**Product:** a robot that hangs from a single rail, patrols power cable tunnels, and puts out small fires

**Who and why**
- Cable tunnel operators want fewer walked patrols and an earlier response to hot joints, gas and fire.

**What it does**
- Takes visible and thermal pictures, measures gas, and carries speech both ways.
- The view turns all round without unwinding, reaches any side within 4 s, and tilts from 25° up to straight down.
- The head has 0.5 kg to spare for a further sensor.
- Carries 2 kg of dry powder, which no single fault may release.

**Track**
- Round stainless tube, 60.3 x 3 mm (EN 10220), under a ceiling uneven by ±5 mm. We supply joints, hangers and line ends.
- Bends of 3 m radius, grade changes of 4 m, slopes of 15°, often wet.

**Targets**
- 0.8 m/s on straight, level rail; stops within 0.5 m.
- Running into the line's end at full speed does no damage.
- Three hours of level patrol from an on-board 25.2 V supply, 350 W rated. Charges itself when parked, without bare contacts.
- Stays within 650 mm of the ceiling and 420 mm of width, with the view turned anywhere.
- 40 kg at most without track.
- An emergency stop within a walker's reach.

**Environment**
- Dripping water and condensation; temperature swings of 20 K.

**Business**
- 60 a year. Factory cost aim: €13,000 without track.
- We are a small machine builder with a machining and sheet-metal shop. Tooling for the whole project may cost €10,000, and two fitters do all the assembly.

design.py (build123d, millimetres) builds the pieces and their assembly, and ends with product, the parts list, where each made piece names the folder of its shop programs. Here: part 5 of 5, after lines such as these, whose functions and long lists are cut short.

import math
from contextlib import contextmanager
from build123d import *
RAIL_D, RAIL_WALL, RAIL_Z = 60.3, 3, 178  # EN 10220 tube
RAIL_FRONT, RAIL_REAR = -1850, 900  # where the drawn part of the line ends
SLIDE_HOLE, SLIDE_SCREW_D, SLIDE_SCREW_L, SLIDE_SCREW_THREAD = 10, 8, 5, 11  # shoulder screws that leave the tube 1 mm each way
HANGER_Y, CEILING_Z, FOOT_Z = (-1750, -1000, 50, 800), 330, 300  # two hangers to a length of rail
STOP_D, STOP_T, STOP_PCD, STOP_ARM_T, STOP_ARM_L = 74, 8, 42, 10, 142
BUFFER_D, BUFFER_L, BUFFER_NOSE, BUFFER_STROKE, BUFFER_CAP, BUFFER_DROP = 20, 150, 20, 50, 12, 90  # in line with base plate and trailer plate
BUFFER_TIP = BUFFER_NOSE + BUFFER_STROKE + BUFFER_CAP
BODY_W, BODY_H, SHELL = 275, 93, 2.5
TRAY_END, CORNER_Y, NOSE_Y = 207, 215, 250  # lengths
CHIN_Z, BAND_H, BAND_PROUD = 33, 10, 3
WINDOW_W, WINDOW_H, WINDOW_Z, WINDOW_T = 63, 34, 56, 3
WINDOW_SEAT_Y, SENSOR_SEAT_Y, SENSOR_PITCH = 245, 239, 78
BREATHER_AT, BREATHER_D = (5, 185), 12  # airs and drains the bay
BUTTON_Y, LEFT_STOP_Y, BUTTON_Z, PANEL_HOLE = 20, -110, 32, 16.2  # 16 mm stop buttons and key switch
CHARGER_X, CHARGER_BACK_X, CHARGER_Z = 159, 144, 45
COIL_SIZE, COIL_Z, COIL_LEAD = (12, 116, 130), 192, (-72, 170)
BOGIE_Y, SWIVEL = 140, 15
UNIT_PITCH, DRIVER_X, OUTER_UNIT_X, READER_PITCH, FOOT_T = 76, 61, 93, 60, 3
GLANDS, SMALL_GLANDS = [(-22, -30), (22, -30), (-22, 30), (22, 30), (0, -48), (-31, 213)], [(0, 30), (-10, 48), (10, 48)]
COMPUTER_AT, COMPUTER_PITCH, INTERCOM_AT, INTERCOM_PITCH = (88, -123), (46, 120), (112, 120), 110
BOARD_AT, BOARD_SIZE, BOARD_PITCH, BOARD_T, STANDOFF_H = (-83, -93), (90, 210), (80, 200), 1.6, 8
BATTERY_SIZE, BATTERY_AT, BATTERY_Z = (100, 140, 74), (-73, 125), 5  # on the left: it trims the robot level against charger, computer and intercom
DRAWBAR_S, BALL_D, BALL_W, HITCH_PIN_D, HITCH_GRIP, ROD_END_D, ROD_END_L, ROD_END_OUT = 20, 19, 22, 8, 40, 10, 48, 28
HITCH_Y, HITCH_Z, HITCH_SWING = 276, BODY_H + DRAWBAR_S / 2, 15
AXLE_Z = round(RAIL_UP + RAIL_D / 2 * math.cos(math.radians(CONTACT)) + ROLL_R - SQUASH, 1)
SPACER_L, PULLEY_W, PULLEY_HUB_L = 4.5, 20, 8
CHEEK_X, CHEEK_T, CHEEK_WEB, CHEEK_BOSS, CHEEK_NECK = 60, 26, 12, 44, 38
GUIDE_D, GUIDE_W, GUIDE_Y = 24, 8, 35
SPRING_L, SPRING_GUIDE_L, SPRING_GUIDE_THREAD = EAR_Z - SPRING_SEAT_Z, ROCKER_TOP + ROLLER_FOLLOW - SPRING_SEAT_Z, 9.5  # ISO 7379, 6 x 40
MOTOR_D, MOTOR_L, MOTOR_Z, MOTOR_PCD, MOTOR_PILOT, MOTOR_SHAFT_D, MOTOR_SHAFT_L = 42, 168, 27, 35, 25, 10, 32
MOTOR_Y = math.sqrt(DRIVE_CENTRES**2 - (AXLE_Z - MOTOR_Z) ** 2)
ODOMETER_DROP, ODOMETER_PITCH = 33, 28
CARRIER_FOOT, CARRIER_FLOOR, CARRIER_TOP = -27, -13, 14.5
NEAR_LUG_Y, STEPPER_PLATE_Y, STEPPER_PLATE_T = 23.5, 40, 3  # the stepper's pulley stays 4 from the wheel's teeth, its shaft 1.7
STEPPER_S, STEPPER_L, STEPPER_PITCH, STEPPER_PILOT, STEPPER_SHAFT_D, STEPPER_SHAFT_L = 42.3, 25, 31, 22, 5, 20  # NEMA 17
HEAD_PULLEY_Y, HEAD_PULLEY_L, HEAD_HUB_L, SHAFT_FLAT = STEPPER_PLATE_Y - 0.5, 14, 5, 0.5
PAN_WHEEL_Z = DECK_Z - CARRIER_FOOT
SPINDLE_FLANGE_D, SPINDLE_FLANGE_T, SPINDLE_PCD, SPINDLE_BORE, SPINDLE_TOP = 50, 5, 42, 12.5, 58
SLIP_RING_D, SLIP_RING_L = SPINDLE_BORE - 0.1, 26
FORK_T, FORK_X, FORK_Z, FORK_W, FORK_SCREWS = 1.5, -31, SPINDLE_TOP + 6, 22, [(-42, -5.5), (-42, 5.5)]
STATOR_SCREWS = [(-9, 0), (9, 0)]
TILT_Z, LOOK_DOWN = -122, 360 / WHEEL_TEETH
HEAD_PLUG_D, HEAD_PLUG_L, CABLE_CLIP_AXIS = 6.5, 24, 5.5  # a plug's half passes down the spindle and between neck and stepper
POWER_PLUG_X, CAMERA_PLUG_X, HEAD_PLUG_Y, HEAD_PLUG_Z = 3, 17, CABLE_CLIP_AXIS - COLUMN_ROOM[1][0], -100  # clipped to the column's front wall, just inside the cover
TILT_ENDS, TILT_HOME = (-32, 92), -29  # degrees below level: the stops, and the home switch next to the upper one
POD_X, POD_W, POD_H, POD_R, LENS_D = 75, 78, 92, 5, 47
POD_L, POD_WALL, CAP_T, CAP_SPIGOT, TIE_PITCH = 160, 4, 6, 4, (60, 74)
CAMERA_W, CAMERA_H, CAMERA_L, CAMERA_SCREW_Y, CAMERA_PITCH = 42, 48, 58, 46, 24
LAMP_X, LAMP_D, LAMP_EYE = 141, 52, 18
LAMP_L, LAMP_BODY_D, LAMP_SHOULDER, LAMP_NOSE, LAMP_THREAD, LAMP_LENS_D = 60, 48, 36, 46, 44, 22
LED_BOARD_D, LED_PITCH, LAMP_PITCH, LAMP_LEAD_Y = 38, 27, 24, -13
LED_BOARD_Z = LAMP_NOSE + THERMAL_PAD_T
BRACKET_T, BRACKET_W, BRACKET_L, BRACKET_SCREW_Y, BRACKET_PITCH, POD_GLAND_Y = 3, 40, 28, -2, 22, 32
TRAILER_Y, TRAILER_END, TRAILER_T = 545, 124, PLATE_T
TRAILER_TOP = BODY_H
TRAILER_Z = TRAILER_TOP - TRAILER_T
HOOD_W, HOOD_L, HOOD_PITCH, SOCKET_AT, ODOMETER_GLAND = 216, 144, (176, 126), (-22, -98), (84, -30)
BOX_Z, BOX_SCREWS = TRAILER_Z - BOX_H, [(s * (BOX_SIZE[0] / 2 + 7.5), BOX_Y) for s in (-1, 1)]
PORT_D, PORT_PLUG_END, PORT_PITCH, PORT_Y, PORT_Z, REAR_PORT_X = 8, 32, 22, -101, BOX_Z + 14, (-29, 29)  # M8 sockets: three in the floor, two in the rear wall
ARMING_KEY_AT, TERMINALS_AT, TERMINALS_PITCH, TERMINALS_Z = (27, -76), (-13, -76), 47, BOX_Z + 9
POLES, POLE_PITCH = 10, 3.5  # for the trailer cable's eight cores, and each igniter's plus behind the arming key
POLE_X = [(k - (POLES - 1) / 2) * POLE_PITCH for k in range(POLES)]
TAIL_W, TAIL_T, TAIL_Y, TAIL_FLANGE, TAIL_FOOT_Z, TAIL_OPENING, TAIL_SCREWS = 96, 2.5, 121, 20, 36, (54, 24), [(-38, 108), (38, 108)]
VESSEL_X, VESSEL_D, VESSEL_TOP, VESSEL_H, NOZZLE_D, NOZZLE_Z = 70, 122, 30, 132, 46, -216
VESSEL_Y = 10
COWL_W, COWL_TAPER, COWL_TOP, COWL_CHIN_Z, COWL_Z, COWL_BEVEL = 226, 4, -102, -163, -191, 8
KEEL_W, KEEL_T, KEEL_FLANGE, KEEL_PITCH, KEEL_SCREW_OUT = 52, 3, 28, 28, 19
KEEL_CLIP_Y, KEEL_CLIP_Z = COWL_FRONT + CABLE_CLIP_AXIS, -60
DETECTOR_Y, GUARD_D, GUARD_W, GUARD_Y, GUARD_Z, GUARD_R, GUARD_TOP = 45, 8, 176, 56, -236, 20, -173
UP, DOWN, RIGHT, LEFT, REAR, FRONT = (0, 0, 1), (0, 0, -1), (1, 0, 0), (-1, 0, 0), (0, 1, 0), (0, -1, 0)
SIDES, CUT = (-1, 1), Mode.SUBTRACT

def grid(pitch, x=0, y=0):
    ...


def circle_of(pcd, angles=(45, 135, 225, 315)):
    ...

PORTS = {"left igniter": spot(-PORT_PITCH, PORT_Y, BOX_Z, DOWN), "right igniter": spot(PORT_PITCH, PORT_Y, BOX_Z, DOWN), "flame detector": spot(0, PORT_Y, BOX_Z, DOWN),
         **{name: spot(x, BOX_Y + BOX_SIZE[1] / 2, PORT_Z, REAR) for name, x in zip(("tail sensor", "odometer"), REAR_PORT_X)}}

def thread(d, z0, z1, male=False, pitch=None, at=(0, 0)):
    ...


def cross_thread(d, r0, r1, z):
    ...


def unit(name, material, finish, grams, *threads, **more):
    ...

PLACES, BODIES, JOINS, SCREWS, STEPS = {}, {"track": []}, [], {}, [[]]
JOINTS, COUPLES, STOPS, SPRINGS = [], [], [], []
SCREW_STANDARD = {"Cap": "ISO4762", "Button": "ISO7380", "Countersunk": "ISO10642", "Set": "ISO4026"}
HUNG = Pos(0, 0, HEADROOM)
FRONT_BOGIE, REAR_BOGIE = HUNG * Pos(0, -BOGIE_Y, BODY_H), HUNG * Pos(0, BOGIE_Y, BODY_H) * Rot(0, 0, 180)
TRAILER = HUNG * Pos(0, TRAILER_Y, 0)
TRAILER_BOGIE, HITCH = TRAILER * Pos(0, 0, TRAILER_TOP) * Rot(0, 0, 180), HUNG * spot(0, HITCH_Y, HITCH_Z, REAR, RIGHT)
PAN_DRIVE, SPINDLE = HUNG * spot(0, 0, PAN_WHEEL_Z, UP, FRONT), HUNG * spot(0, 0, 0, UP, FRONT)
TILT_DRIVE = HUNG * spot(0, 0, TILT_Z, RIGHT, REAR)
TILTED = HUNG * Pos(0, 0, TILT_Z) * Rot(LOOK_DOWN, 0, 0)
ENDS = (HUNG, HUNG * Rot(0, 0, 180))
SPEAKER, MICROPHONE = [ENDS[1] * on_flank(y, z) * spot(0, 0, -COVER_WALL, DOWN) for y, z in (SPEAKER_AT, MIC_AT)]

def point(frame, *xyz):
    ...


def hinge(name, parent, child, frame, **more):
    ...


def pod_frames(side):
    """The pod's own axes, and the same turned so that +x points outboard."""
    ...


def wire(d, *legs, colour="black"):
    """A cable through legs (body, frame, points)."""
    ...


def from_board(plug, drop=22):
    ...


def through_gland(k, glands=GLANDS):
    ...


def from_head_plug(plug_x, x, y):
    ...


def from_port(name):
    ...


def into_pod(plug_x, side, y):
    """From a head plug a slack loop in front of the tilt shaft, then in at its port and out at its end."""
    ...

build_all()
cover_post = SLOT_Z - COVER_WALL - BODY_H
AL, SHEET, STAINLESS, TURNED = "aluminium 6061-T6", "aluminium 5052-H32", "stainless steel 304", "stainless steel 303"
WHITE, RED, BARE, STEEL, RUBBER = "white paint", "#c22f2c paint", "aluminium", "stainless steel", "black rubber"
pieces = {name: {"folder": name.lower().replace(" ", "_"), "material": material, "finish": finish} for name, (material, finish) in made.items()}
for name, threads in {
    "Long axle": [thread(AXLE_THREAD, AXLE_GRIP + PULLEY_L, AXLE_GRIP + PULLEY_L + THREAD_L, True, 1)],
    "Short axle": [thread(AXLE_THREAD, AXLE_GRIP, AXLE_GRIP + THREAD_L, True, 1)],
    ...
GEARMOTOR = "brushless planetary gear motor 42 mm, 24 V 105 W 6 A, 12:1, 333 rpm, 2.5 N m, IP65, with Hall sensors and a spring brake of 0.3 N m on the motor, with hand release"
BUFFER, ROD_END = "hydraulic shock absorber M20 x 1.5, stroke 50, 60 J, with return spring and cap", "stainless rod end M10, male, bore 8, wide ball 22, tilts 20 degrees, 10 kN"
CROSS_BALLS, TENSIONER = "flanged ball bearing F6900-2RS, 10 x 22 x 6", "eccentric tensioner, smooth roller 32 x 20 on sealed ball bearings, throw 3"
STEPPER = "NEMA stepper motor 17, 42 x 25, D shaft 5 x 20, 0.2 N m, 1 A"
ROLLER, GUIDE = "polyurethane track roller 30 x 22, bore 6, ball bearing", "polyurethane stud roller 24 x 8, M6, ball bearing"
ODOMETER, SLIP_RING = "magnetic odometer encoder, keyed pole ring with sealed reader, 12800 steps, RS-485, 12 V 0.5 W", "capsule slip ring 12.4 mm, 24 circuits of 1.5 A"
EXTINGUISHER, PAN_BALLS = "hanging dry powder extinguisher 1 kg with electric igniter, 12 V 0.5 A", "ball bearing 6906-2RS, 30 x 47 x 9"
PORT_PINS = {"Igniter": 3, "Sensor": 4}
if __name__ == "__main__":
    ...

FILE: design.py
    camera_threads = [thread(3, -CAMERA_H / 2, 6 - CAMERA_H / 2, at=(s * CAMERA_PITCH / 2, CAMERA_SCREW_Y)) for s in SIDES]
    pieces |= {name: {"bought": f"{SCREW_STANDARD[kind]} M{d}x{length}"} for name, (kind, d, length) in SCREWS.items()}
    pieces |= {f"Bearing {number} {part}": {"bought": f"BEARING {number}"} for number in (6201, 626, 6804) for part in ("outer", "inner")}
    pieces |= {name: {"bought": standard} for name, standard in {
        "Lamp O-ring": "ORING 42.2x1.5", "Home magnet": "MAGNET 3x6", "Tie rod": "ROD M3x158.5", "Pivot pin": "ISO2338 6x50", "Roller pin": "ISO2338 6x32", "Cheek dowel": "ISO2338 5x12",
        "Neck dowel": "ISO2338 3x8", "Axle nut": "ISO10511 M10x1", "Swivel nut": "ISO10511 M10x1", "Guard nut": "ISO4032 M8", "Dome nut": "DIN1587 M3", "Clinch nut": "CLINCH M4", "Insert M4": "INSERT M4x6",
        "Insert M3": "INSERT M3x5", "Sealing washer": "NYLON M3", "Large sealing washer": "NYLON M4", "Flange washer": "ISO7089 M6", "Guard washer": "ISO7089 M8", "Swivel O-ring": "ORING 37.5x1.5",
        "Carrier dowel": "ISO2338 3x20", "Tilt pin": "ISO2338 4x16", "Buffer nut": "ISO4035 M20x1.5", "Rod end nut": "ISO4035 M10",
        "Ceiling stud": "ROD M8x50", "Levelling nut": "ISO4032 M8", "Hanger nut": "ISO7040 M8", "Hanger washer": "ISO7089 M8", "Tensioner nut": "CLINCH M6"}.items()}
    pieces |= {
        "Bearing 6906 outer": unit(PAN_BALLS, "bearing steel", "ground steel", 30),
        "Bearing 6906 inner": unit(PAN_BALLS, "bearing steel", "ground steel", 18),
        "Bearing F6900 outer": unit(CROSS_BALLS, "bearing steel", "ground steel", 7),
        "Bearing F6900 inner": unit(CROSS_BALLS, "bearing steel", "ground steel", 3),
        "Buffer": unit(BUFFER, "steel", "blackened steel", 240, thread(BUFFER_D, BUFFER_NOSE, BUFFER_NOSE - BUFFER_L, True, 1.5)),
        "Buffer rod": unit(BUFFER, "steel", "chrome", 25),
        "Rail tag": unit("self-adhesive UHF RFID tag for metal, flexible, 50 x 12 x 1.2, IP68", "PET", "light grey plastic", 0.6),
        "Slide screw": unit("low-head shoulder screw 8 x 5, M6, stainless", STAINLESS, STEEL, 7, thread(6, 0, -SLIDE_SCREW_THREAD, True)),
        "Worm wheel": unit("throated bronze worm wheel, module 0.8, 50 teeth, right hand, for a single-start worm of 12 mm, bore 20 H7", "phosphor bronze", "bronze", 115),
        "Tolerance ring": unit("stainless tolerance ring for a 20 mm bore, 12 wide, slips at 6 N m", "stainless spring steel 301", "stainless steel", 2.5, flexible=True),
        "Swivel seal": unit("rotary shaft seal 17 x 30 x 5, type A, nbr", "rubber", RUBBER, 5),
        "Shaft circlip": unit("shaft circlip DIN 471 18 x 1.2, groove 17 x 1.3", "spring steel", "blackened steel", 1.1, flexible=True),
        "Small key": unit("parallel key DIN6885 A 3 x 3 x 16, steel C45", "steel C45", "steel", 1.1),
        "Pan seal": unit("rotary shaft seal 35 x 47 x 5, type A, nbr", "rubber", RUBBER, 8),
        "Tilt seal": unit("rotary shaft seal 20 x 30 x 5, type A, nbr", "rubber", RUBBER, 5),
        "Circlip": unit("bore circlip DIN 472 32 x 1.2, groove 33.7 x 1.3", "spring steel", "blackened steel", 2.2, flexible=True),
        "Key": unit("parallel key DIN6885 A 4 x 4 x 10, steel C45", "steel C45", "steel", 1.1),
        "Rocker bush": unit("flanged plain bush 6 x 8 x 8, flange 12, plastic", "acetal (POM)", "grey plastic", 0.4),
        "Cable bush": unit("cable bush for a 9.5 mm hole, bore 8, nylon", "PA6", "black plastic", 0.2),
        "Roller sleeve": unit(ROLLER, "steel", "steel", 16),
        "Roller tyre": unit(ROLLER, "TPU", "black plastic", 32),
        "Guide stud": unit(GUIDE, "steel", "steel", 9, thread(6, 0, -10, True)),
        "Spring guide": unit("shoulder screw 6 x 40, M5, ISO 7379, stainless", STAINLESS, STEEL, 12, thread(5, 0, -SPRING_GUIDE_THREAD, True)),
        "Guide tyre": unit(GUIDE, "TPU", "black plastic", 9),
        "Gearmotor": unit(GEARMOTOR, "steel", "black paint", 1300, *[thread(4, 0, -8, at=p) for p in circle_of(MOTOR_PCD)]),
        "Gearmotor shaft": unit(GEARMOTOR, "steel", "ground steel", 30),
        "Motor pulley": unit("timing pulley HTD 5M, 24 teeth, 15 mm belt, no hub, bore 10, keyway", "aluminium", BARE, 52, cross_thread(4, 5, 16, PULLEY_W / 2)),
        "Wheel pulley": unit("timing pulley HTD 5M, 24 teeth, 15 mm belt, bore 12, keyway", "aluminium", BARE, 56),
        "Drive belt": unit("timing belt round-tooth 5 mm, 15 wide, endless, 450 long, 90 teeth", "rubber", RUBBER, 26, flexible=True),
        "Cross belt": unit("timing belt round-tooth 5 mm, 15 wide, endless, 350 long, 70 teeth", "rubber", RUBBER, 20, flexible=True),
        "Tensioner eccentric": unit(TENSIONER, STAINLESS, STEEL, 48),
        "Tensioner roller": unit(TENSIONER, "aluminium", BARE, 40),
        "Odometer ring": unit(ODOMETER, "steel", "blackened steel", 70),
        "Odometer reader": unit(ODOMETER, "zinc", "black plastic", 30),
        "Stepper": unit(STEPPER, "steel", "black paint", 165, *[thread(3, 0, -4.5, at=p) for p in grid((STEPPER_PITCH, STEPPER_PITCH))]),
        "Stepper shaft": unit(STEPPER, "stainless steel 303", "ground steel", 4),
        "Stepper pulley": unit("timing pulley GT2, 16 teeth, 6 mm belt, bore 5, short hub", "aluminium", BARE, 3, cross_thread(3, 2.5, 6.5, HEAD_HUB_L / 2)),
        "Worm pulley": unit("timing pulley GT2, 32 teeth, 6 mm belt, bore 6", "aluminium", BARE, 9, cross_thread(3, 3, 7, HEAD_HUB_L / 2)),
        "Head belt": unit("timing belt round-tooth 2 mm, 6 wide, endless, 100 long, 50 teeth", "rubber", RUBBER, 0.8, flexible=True),
        "Slip ring rotor": unit(SLIP_RING, "PA6-GF30", "black plastic", 10),
        "Slip ring stator": unit(SLIP_RING, "PA6-GF30", "black plastic", 3, *[thread(3, FORK_Z - SPINDLE_TOP, 1.7, at=p) for p in STATOR_SCREWS]),
        "Head plug": unit("keyed in-line plug and socket, 6.5 mm round, 12 pins of 1.5 A", "PA6-GF30", "black plastic", 1.5),
        "Cable clip": unit("self-adhesive cable clip for 6.5 mm, nylon", "PA6", "black plastic", 0.6, flexible=True),
        "Zoom camera": unit("network zoom camera block, 10 x, 12 V 4 W", "PC", "black plastic", 190, *camera_threads),
        "Thermal core": unit("thermal camera core 640 x 512 with 19 mm lens, 12 V 2 W", "aluminium", "black paint", 170, *camera_threads),
        "Glass window": unit("optical glass window 41 x 2, coated", "glass", "smoked clear", 7),
        "Germanium window": unit("germanium window 41 x 2, hard carbon coated", "germanium", "#4b4e52 paint", 14),
        "Lamp lens": unit("toughened glass disc 22 x 2", "glass", "clear", 2),
        "Battery": unit("lithium-ion battery pack 25.2 V 20 Ah, 7S4P of 21700 cells, 30 A, with protection board and thermistor", "ABS", "blue plastic", 2400),
        "Battery pad": unit("self-adhesive EPDM foam pad 70 x 30 x 9", "foam", RUBBER, 2.5),
        "Intercom": unit("network intercom module with audio codec, echo canceller and 2 W amplifier, Ethernet, 12 V 4 W", "aluminium", "dark grey paint", 220),
        "Computer": unit("fanless computer with Ethernet switch, RS-485 and two isolated outputs, 12 V 12 W", "aluminium", "dark grey paint", 480),
        "Motor driver": unit("brushless servo driver 24 V 15 A, supply limited to 8 A, with safe-torque-off input, brake output and RS-485, IP65", "aluminium", "black paint", 260),
        "Gas module": unit("gas sensor module for O2, H2S, CO and CH4, with climate sensor and membranes over its inlets, RS-485, 12 V 2 W, IP65", "ABS", "light grey plastic", 220),
        "Radio": unit("radio bridge 5 GHz with built-in aerial, 12 V 5 W, IP65", "ASA", "light grey plastic", 240),
        "Tag reader": unit("UHF RFID tag reader, potted, RS-485, 12 V 1 W", "PBT-GF30", "black plastic", 60),
        "Obstacle sensor": unit("time-of-flight obstacle sensor 8 m, RS-485, 12 V 1 W, IP67", "PC", "black plastic", 35),
        "Charger coil": unit("inductive charging receiver 29 V 150 W, potted", "PBT-GF30", "black plastic", 420),
        "Speaker": unit("weatherproof loudspeaker 40 mm, 8 ohm 1 W", "steel", "black plastic", 9),
        "Microphone": unit("sealed electret microphone 9.7 mm", "aluminium", BARE, 0.7),
        "Stop button": unit("mushroom emergency stop switch M16, 24 mm head, 2 NC, 30 V 2 A, IP65", "PA6", "red plastic", 16, thread(16, 0, -10, True, 1)),
        "Key switch": unit("key switch 16 mm, 30 V 2 A, IP65", "zinc", "chrome", 22, thread(16, 0, -10, True, 1)),
        "Gland": unit("cable gland M12 x 1.5 for 4 to 7 mm, IP68", "PA6", "grey plastic", 4, thread(12, 0, -7.5, True, 1.5)),
        "Small gland": unit("brass cable gland M8 x 1.25 for 3 to 4 mm, IP68", "brass", "chrome", 6, thread(8, 0, -7, True)),
        "Trailer plug": unit("circular connector M12 A, 8 pins, panel socket with its plug, 30 V 2 A", "brass", "chrome", 25, thread(12, 0, -TRAILER_T, True, 1.5)),
        **{f"{kind} socket": unit(f"circular connector M8, {pins} pins, panel socket with its seal, 30 V 3 A, IP67", "brass", "chrome", 6, thread(PORT_D, 0, -8, True, 1), thread(PORT_D, 9, 2.5, True, 1))
           for kind, pins in PORT_PINS.items()},
        **{f"{kind} plug": unit(f"circular connector M8, {pins} pins, moulded cable plug, 30 V 3 A, IP67", "TPU", "black plastic", 6, thread(PORT_D, 3, 9, False, 1)) for kind, pins in PORT_PINS.items()},
        "Socket nut": unit("hex lock nut M8x1, 11 across flats, 2.5 high", "brass", "chrome", 1.2, thread(PORT_D, 0, 2.5, False, 1)),
        "Terminal strip": unit(f"spring terminal strip, {POLES} poles of 4 wires, pitch {POLE_PITCH}, with fixing flanges", "PA6", "grey plastic", 16),
        "Arming key": unit("key switch 16 mm, 2 changeover contacts, 30 V 2 A, IP65", "zinc", "chrome", 24, thread(16, 0, -10, True, 1)),
        "Vessel": unit(EXTINGUISHER, "steel", "#b3121c paint", 1700),
        "Vessel valve": unit(EXTINGUISHER, "brass", "brass", 170, thread(10, TRAILER_Z - VESSEL_TOP, TRAILER_TOP - VESSEL_TOP, True)),
        "Discharge head": unit(EXTINGUISHER, "aluminium", BARE, 150),
        "Flame detector": unit("ultraviolet flame detector, M16, 12 V 0.3 W, IP65", "aluminium", "#9aa84e paint", 40, thread(16, 0, -14, True, 1)),
        "Hitch pin": unit("ball lock pin 8 x 40, round handle, stainless, 28 kN double shear", STAINLESS, STEEL, 31),
        "Rod end": unit(ROD_END, STAINLESS, STEEL, 45, thread(ROD_END_D, ROD_END_L, BALL_D, True)),
        "Rod end ball": unit(ROD_END, "stainless steel 420", "chrome", 22),
        "Standoff": unit("hexagon standoff M3 x 8, male-female, 5.5 across flats, brass", "brass", "brass", 1.7, thread(3, 0, -6, True), thread(3, STANDOFF_H, STANDOFF_H - 7.5)),
        "Cover post": unit("hexagon standoff M3 x 30, male-female, 5.5 across flats, brass", "brass", "brass", 6.5, thread(3, 0, -6, True), thread(3, cover_post, cover_post - 7.5)),
        "Clutch spring": unit("disc spring 40 x 20.4 x 1.5 to DIN 2093 B, squeezed to 2.1 high, 1900 N", "spring steel", "blackened steel", 11),
        "Clutch shim": unit("shim ring 20 x 28 x 1, steel, DIN 988", "steel", "steel", 2.4),
        "Clutch lock screw": unit("brass-tipped socket set screw M3 x 8", "steel", "steel", 0.3, thread(3, 0, -8, True)),
        "Worm spring": unit("disc spring for ball bearings 18.8 x 10.2 x 0.35, 0.7 high, 44 N", "spring steel", "blackened steel", 0.5, flexible=True),
        "Bonded seal": unit("bonded seal M6, 6.7 x 11 x 1, nitrile, 400 bar", "steel", "zinc steel", 0.35),
        "Foam tape": unit("self-adhesive EPDM foam tape 6 x 2", "foam", RUBBER, 0.7),
        "Drain washer": unit("self-adhesive EPDM foam washer 6.5 x 12 x 2", "foam", RUBBER, 0.03),
        "Breather": unit("breather drain plug M12 x 1.5 with its seal, IP66", "brass", "chrome", 12, thread(BREATHER_D, 0, -8, True, 1.5)),
        "Breather nut": unit("castellated lock nut M12 x 1.5, 17 across flats, 5 high", "brass", "chrome", 5, thread(BREATHER_D, 0, 5, False, 1.5)),
        "Panel nut": unit("hex lock nut M16x1, 19 across flats, 2.5 high", "brass", "chrome", 2.5, thread(16, 0, 2.5, False, 1)),
    }

    # The travel ends where the band or the trailer plate meets a buffer. A tag before each end slows the robot to 0.15 m/s, and gives the odometer its zero.
    # If a tag is missed, the buffer takes 17 J of motion and 9 J of drive in its 50 mm, with 520 N. It pushes on the plates, below the swivels.
    reach = BUFFER_TIP - STOP_T
    travel = [RAIL_FRONT + reach + NOSE_Y + BAND_PROUD, RAIL_REAR - reach - TRAILER_Y - TRAILER_END]
    JOINTS.insert(0, {"name": "travel", "type": "slide", "on": "track", "moves": "front bogie", "at": point(HUNG, 0, -BOGIE_Y, RAIL_Z), "axis": REAR, "range": travel})
    STOPS += [{"joint": "travel", "at": travel[0], "between": ["Band-1", "Buffer rod-1"]}, {"joint": "travel", "at": travel[1], "between": ["Trailer plate-1", "Buffer rod-2"]}]
    # The train hangs plumb under the round rail: it is trimmed to half a degree, the turning head adds one, and the tyres' side slip damps a swing. Tags slow it to 0.5 m/s
    # before a bend, whose entry then adds one degree; a fender would meet a hanger at 5.6. This roll is no joint
    # Swivels and hitch have no stops; their range is the swing that is kept clear
    for name, parent, child, frame in (("front swivel", "front bogie", "body", FRONT_BOGIE), ("rear swivel", "body", "rear bogie", REAR_BOGIE), ("trailer swivel", "trailer", "trailer bogie", TRAILER_BOGIE)):
        hinge(name, parent, child, frame, range=[-SWIVEL, SWIVEL])
    hinge("hitch", "body", "trailer", HITCH, type="ball", range={way: [-HITCH_SWING, HITCH_SWING] for way in ("tilt", "lean", "turn")})
    loops = [{"between": ["track", body], "type": "slot", "at": point(HUNG, 0, y + k, RAIL_Z), "axis": UP, "along": REAR} for body, y in (("rear bogie", BOGIE_Y), ("trailer bogie", TRAILER_Y)) for k in (-GUIDE_Y, GUIDE_Y)]
    hinge("pan", "body", "column", PAN_DRIVE)
    # Tilt homes upward: the switch lies 3 degrees before the upper stop, so the search has only one way to go.
    tilt = [end - LOOK_DOWN for end in TILT_ENDS]
    hinge("tilt", "column", "pods", TILT_DRIVE, range=tilt)
    STOPS += [{"joint": "tilt", "at": end, "between": ["Tilt pin-1", "Column cover-1"]} for end in tilt]

    # Supply rails; every lead that leaves the controller has a fuse of its own, no larger than its plug bears
    #   25.2 V, 25 A fuse: from the battery, which the key switch turns on. The inductive receiver charges it (29 V, 5 A) through J15 and a 7.5 A fuse.
    #   25.2 V stop rail, 18 A at most: behind the 30 A relay K1, whose coil runs through both stop buttons' first contacts in series and the watchdog's switch. It feeds the travel drivers
    #     (10 A each, on two 9 A pins) and the stepper drivers (1 A each). A resistor charges it before K1 closes; a diode leads braking current back when K1 is open.
    #   12 V, 3 A, for what brings the robot home and fires: computer and radio (2 A), each driver's logic (0.5 A), and through the stop buttons relay and igniters (2 A).
    #   12 V, 3 A, from a second converter: cameras and lamps (1 A each, under the slip ring's 1.5), and trailer, intercom and each sensor (0.5 A).
    #   5 V, 1 A, from a third: processor, watchdog and home sensors (0.25 A). Each converter has its own fuse from the battery.
    # Loads
    #   Travel motors (6 A from the battery, 8 A at most), their brakes and Hall sensors: a driver each, on J2 and J3 with RS-485. Either stop button's second contact opens both
    #     drivers' safe-torque-off inputs, which drops the brakes whatever K1 does. The processor reads that line and the stop rail, and so finds a welded contact.
    #   Watchdog: two timers drop K1 and the safe-torque-off line 45 ms after the processor's pulses stop, or after the computer opens its halt output on the operator's word.
    #   Tag reader (J14), obstacle sensors, gas module and the trailer's odometer: RS-485. The tail's sensor counts only without the trailer, which has its own.
    #   Loudspeaker and microphone: the intercom module, which sends speech over Ethernet to the computer and the radio.
    #   Pan and tilt steppers (1 A): an A4988 each on the controller. Home sensors: Hall switches on two inputs. Lamps: a MOSFET.
    #   Igniters: the computer's second output arms their plus, and the processor fires each by a MOSFET in its return; neither reaches the other's switch. J5 is the only plug
    #     of its kind. Until the arming key on the junction box is turned, it parts both igniters from their plus and shorts them.
    #   The head's leads pass the slip ring and two head plugs, which are keyed apart; the cameras' Ethernet goes from there to the computer, and on to the radio.
    battery_front, stator_top, intercom_front = BATTERY_AT[1] - BATTERY_SIZE[1] / 2, SPINDLE_TOP + 10, INTERCOM_AT[1] - INTERCOM_PITCH / 2 + 6
    stepper_socket, terminals = (-24.5, STEPPER_PLATE_Y + STEPPER_PLATE_T + STEPPER_L - 13.5, 0), TRAILER * Pos(*TERMINALS_AT, TERMINALS_Z + 10)

    def inside(*points):
        return "body", HUNG, points

    def on_trailer(*points):
        return "trailer", TRAILER, points

    cables = [
        wire(6, from_board("battery"), inside((-112, -14, 37), (-119, 6, 39), (-121, 24, 53), (-116, 42, 62), (-115, battery_front, 62)), colour="red"),
        wire(3, inside((24 - BODY_W / 2, BUTTON_Y, BUTTON_Z), (-103, 23, 32), (-102, 35, 33), (-113, 44, 34), (-115, battery_front, 34))),
        wire(5, from_board("charger"), inside((-102, -2, 37), (-84, -20, 32), (-54, -38, 34), (-26, -48, 50), (-4, -49, 67), *through_gland(4), (8, -48, 131), (28, -48, 139), (60, -42, 150),
                                              (100, -44, 160), (114, -62, 167), (126, *COIL_LEAD), (CHARGER_X - SHELL - COIL_SIZE[0], *COIL_LEAD)), colour="red"),
        wire(6, from_board("front drive"), inside((-58, -6, 38), (-44, -23, 42), (-27, -30, 64), *through_gland(0), (-30, -27, 132), (13 - DRIVER_X, -22, 138))),
        wire(6, from_board("rear drive"), inside((-76, 11, 37), (-55, 18, 40), (-32, 19, 57), (-4, 22, 62), (16, 28, 64), *through_gland(3), (30, 27, 132), (DRIVER_X - 13, 22, 138))),
        *[wire(6, ("body", end, [(-DRIVER_X, 6 - UNIT_PITCH / 2, 165), (-66, -50, 172), (-78, -68, 174)]), (body, bogie, [(-84, MOTOR_Y + 5, MOTOR_Z + 42), (-84, MOTOR_Y, MOTOR_Z + MOTOR_D / 2)]))
          for end, body, bogie in zip(ENDS, ("front bogie", "rear bogie"), (FRONT_BOGIE, REAR_BOGIE))],
        wire(3, from_board("tag reader"), inside((-97, -176, 32), (-90, -40, 16), (-62, 36, 22), (-20, 41, 46), (-4, 34, 62), *through_gland(0, SMALL_GLANDS),
                                                 (0, 27, 125), (0, 20, 128), (0, 13, 125), (0, 10, BODY_H + 24))),
        wire(4, from_board("stop"), inside((-33, -61, 32), (20, -62, 25), (78, -45, 25), (86, -2, 29), (93, 16, BUTTON_Z), (BODY_W / 2 - 30, BUTTON_Y, BUTTON_Z)), colour="yellow"),
        wire(4, from_board("left stop"), inside((-83, LEFT_STOP_Y, 38), (-98, LEFT_STOP_Y, BUTTON_Z), (30 - BODY_W / 2, LEFT_STOP_Y, BUTTON_Z)), colour="yellow"),
        wire(3, from_board("pan motor"), inside((-34, -100, 24), (20, -72, 18), (72, -40, 18), (79, 15, 22), (72, 38, 34), (58, 38, PAN_WHEEL_Z)), ("body", PAN_DRIVE, [stepper_socket])),
        wire(2.5, from_board("pan home"), inside((-34, -112, 42), (-12, -84, 48), (-5, -52, 58)), ("body", PAN_DRIVE, [(38, 0, 21), (26, 3, CARRIER_TOP + BOARD_T)])),
        wire(5, from_board("head"), inside((-40, -130, 34), (-28, -98, 38), (-17, -62, 64), (-10, -38, 76), (-6, -16, 79), (-1, 0, stator_top))),
        wire(4, inside((2, 0, stator_top), (6, -14, 79), (12, -46, 72), (22, -72, 64), (COMPUTER_AT[0] - 44, -82, 62)), colour="blue"),
        *[wire(4, ("column", HUNG, [(2 * s, 0, SPINDLE_TOP - SLIP_RING_L), (2 * s, 0, -23), (2 * s, -10, -39), (1 + 2 * s, -24, -51), (3 + 3 * s, -27.5, -59), (x - s, -35, -67), (x, HEAD_PLUG_Y, HEAD_PLUG_Z + HEAD_PLUG_L)]))
          for s, x in ((-1, POWER_PLUG_X), (1, CAMERA_PLUG_X))],
        wire(5, from_board("computer"), inside((-64, -87, 35), (-30, -90, 30), (10, -96, 46), (30, -100, 58), (COMPUTER_AT[0] - 44, -100, 60))),
        wire(5, inside((56, -69, 60), (48, -50, 60), (28, -35, 65), *through_gland(1), (30, -38, 130), (55, -48, 132), (82, -52, 132), (OUTER_UNIT_X, 6 - UNIT_PITCH / 2, 132)), colour="blue"),
        wire(4, from_board("front sensor"), inside((-46, -196, 40), (-24, -201, 48), (-7, -208, WINDOW_Z), (0, 18 - SENSOR_SEAT_Y, WINDOW_Z))),
        wire(4, from_board("rear sensor"), inside((-114, -174, 32), (-125, LEFT_STOP_Y, 13), (-127, -60, 28), (-129, 30, 60), (-129, 100, 62), (-129, 180, 62), (-123, 200, 60), (-100, 204, 56), (-25, 203, WINDOW_Z), (-7, 208, WINDOW_Z),
                                                  (0, SENSOR_SEAT_Y - 18, WINDOW_Z))),
        wire(5, from_board("gas"), inside((-83, -172, 28), (-78, -40, 20), (-62, 24, 27), (-34, 32, 58), *through_gland(2), (-30, 38, 130), (-55, 48, 132), (-82, 52, 132), (-OUTER_UNIT_X, UNIT_PITCH / 2 - 6, 132))),
        wire(3, from_board("intercom"), inside((-62, -180, 30), (10, -110, 12), (84, -50, 12), (100, 30, 14), (104, 56, 28), (104, intercom_front, 30))),
        wire(5, inside((104, -69, 60), (104, 0, 64), (104, intercom_front, 60)), colour="blue"),
        wire(3, inside((INTERCOM_AT[0] - 16, 92, 56), (40, 84, 56), (-4, 56, 62), *through_gland(1, SMALL_GLANDS), (-18, 48, 132), (-44, 46, 146), (-84, 44, 190), (-104, 56, 222), (-114, 61, 228)),
             ("body", MICROPHONE, [(0, 0, 4.5)])),
        wire(3, inside((INTERCOM_AT[0] - 16, 82, 66), (50, 72, 64), (16, 53, 66), *through_gland(2, SMALL_GLANDS), (0, 52, 133), (-44, 52, 148), (-84, 50, 200), (-98, 70, 242), (-104, 100, 240), (-113, 113, 230)),
             ("body", SPEAKER, [(0, 0, 5.5)])),
        wire(6, from_board("igniter"), inside((-56, -70, 35), (-100, -56, 30), (-124, -24, 52), (-129, 40, 72), (-129, 110, 73), (-129, 170, 73), (-129, 190, 73), (-116, 206, 68), (-56, 212, 62), (-36, 213, 66), *through_gland(5), (-30, 220, 131),
                                              (-27, 240, 138), (-30, 276, 134)),
             on_trailer((-24, -210, 118), (-18, -156, 130), (-21, -112, 137), (*SOCKET_AT, TRAILER_TOP + 24))),
        wire(3, on_trailer((*SOCKET_AT, TRAILER_Z - 5), (-21, -95, 72)), ("trailer", terminals, [(POLE_X[2], -10, 0)])),
        wire(3, ("trailer", TRAILER * Pos(*ARMING_KEY_AT, BOX_Z), [(0, 0, 24), (-2, 2, 28), (-12, 12, 31)]), ("trailer", terminals, [(12, 24, 7), (4, 21, 1), (POLE_X[5], 13, 0), (POLE_X[5], 10, 0)]), colour="red"),
        *[wire(2, ("trailer", TRAILER * PORTS[name], [(0, 0, -8), (0, 0, -11)]), on_trailer(*way), ("trailer", terminals, [(x, 1.3 * y, 0), (x, y, 0)]))
          for name, way, x, y in (("left igniter", [], POLE_X[1], -10), ("flame detector", [], POLE_X[-2], -10), ("right igniter", [(14, -96, 67)], POLE_X[-1], -10), ("tail sensor", [], POLE_X[0], 10),
                                  ("odometer", [(22, -58, 66), (10, -59, 68)], POLE_X[-1], 10))],
        wire(3, from_port("odometer"), on_trailer((33, 9, 62), (41, 12, 62), (49, 9, 61), (53, 0, 60), (58, -17, 60), (76, -29, 64), *[(*ODOMETER_GLAND, z) for z in (TRAILER_Z - 6, TRAILER_Z, TRAILER_TOP + 12, TRAILER_TOP + 18)], (82, -34, 140)),
             ("trailer bogie", TRAILER_BOGIE, [(-72, 32, 92), (-66, 18, AXLE_Z - ODOMETER_DROP)])),

        wire(3, from_port("tail sensor"), on_trailer((-38, 50, 58), (-34, 80, WINDOW_Z), (-8, 88, WINDOW_Z), (0, TAIL_Y - TAIL_T - 18, WINDOW_Z))),
        *[wire(3, from_port(name), on_trailer(*[(1.5 * s, KEEL_CLIP_Y - 0.9, KEEL_CLIP_Z + z) for z in (12, 5, -5, -12)], (12 * s, -100, -96), (30 * s, -72, -122), (62 * s, -24, -116), (s * VESSEL_X, VESSEL_Y - 17, -115)),
               colour="red") for s, name in ((-1, "left igniter"), (1, "right igniter"))],
        wire(3, from_port("flame detector"), on_trailer(*[(0, KEEL_CLIP_Y + 1.7, KEEL_CLIP_Z + z) for z in (12, 5, -5, -12)], (0, -94, -104), (0, -10, -138), (0, 38, -155), (0, DETECTOR_Y, COWL_Z - KEEL_T + 14))),
        wire(2.5, from_head_plug(POWER_PLUG_X, -1.2, 1.7), ("column", HUNG, [(-5, -36, -112), (-12, -36, -104), (-11, -35, -80), (-4, -30, -70)]), ("column", TILT_DRIVE, [stepper_socket])),
        wire(2, from_head_plug(POWER_PLUG_X, 1.2, 1.8), ("column", TILT_DRIVE, [(-32, 11, 10), (-27, 14, 18), (-20, 20, 21), (-10, 26, 21), (12, 25, 21), (25, 14, 19), (26, 3, CARRIER_TOP + BOARD_T)])),
    ]
    for side in SIDES:
        flank, lamp_x, back = pod_frames(side)[1], LAMP_X - POD_X - LAMP_LEAD_Y, LAMP_L - POD_L / 2
        cables.append(wire(3, *into_pod(CAMERA_PLUG_X, side, 1.6), ("pods", flank, [(-12, 7, 4 * side), (0, 12, 9 * side), (8, 4, 12 * side), (8, -9, 12 * side)]), colour="blue"))
        cables.append(wire(3, *into_pod(POWER_PLUG_X, side, -1.6), ("pods", flank, [(-10, 5, -4 * side), (12, 26, -3 * side), (POD_W / 2 - 8, POD_GLAND_Y, 0), (POD_W / 2 + 10, POD_GLAND_Y, 0), (POD_W / 2 + 15, POD_GLAND_Y, 0),
                                                                                                (lamp_x - 7, POD_GLAND_Y - 9, 0), (lamp_x, back + 16, 0), (lamp_x, back + 10, 0), (lamp_x, back - LED_BOARD_Z - BOARD_T, 0)])))

    product = {
        "name": "Rail-mounted cable tunnel inspection robot",
        "yearly": 60,
        "pieces": pieces,
        "bodies": BODIES,
        # The inserts are melted into their holes, not pressed
        # Every screw goes in with a sealing thread locker, and the metal faces of neck, column, cover and pod hubs meet on flange sealant; neither is listed
        "joins": JOINS,
        "joints": JOINTS,
        "loops": loops,
        "stops": STOPS,
        "couples": COUPLES,
        "springs": SPRINGS,
        # No nut clamps the inner rings on the cross shaft: the fit of its journals keeps them from creeping
        "tolerances": {"Cross shaft": {"features": [{"at": [MOTOR_SHAFT_D / 2, 0, s * CHEEK_X], "size": "js6"} for s in SIDES]}},
        # Travel: 0.25 N m through 12:1 at 83 % give 2.5 N m, and on a rolling radius of 28, after the belts, 85 N a bogie; 333 rpm give 0.98 m/s.
        # With 35 kg a slope of 15 degrees takes 89 N, and rolling 38 N. Four driven tyres, pressed with 270 N each, grip with 160 N at the 0.15 of a wet rail.
        # On a wet rail the grip limits a stop: the robot goes down slopes at half speed, and then stands within 0.1 m. On a dry one the brakes do, at 155 N a bogie.
        # A drive belt pulls with 131 N at the rated torque, 262 N at the peak and 227 N under the brake, on 8 teeth or more; it is allowed 268 N.
        # Pan and tilt: a third of the stepper's 0.2 N m, through 100:1 at 38 %, gives 2.5 N m. The worms lock themselves, and run in grease.
        "drives": [
            {"joint": "travel", "by": ["Gearmotor-1", "Gearmotor shaft-1"], "rated": 85, "peak": 170, "speed": 975, "brake": True},
            {"joint": "travel", "by": ["Gearmotor-2", "Gearmotor shaft-2"], "rated": 85, "peak": 170, "speed": 975, "brake": True},
            {"joint": "pan", "by": ["Stepper-2", "Stepper shaft-2"], "rated": 2.5, "peak": 3.8, "speed": 60},
            {"joint": "tilt", "by": ["Stepper-1", "Stepper shaft-1"], "rated": 2.5, "peak": 3.8, "speed": 40},
        ],
        # The cameras are drawn; the payload is an allowance for a further sensor on a pod.
        "tools": [{"on": "Front cap-1", "at": point(TILTED, POD_X, -POD_L / 2, 0), "payload_kg": 0.5}],
        "cables": cables,
        "order": STEPS[0],
        "stands": False,
        # The studs are drawn as far as they stand out of the ceiling, in which they are bonded; one on each length of rail takes the tunnel's earth strap
        "mounted": [f"Ceiling stud-{k + 1}" for k in range(2 * len(HANGER_Y))],
        "show": [
            {"move": {"travel": -750}, "seconds": 1.6},
            {"light": True, "seconds": 0.2},
            {"move": {"pan": 90, "tilt": -25}, "seconds": 1},
            {"move": {"pan": -90, "tilt": 20}, "seconds": 1.5},
            {"move": {"pan": 0, "tilt": 75}, "seconds": 1},
            {"move": {"travel": 150, "tilt": 0}, "seconds": 1.6},
        ],
        # The mass is a budget: 30 kg for robot and trailer, whose parts tally nearer 35 kg, and 16 kg for rail, hangers, stops and buffers.
        "spec": {"grams": 46000, "volts": 25.2, "watts": 350},
    }
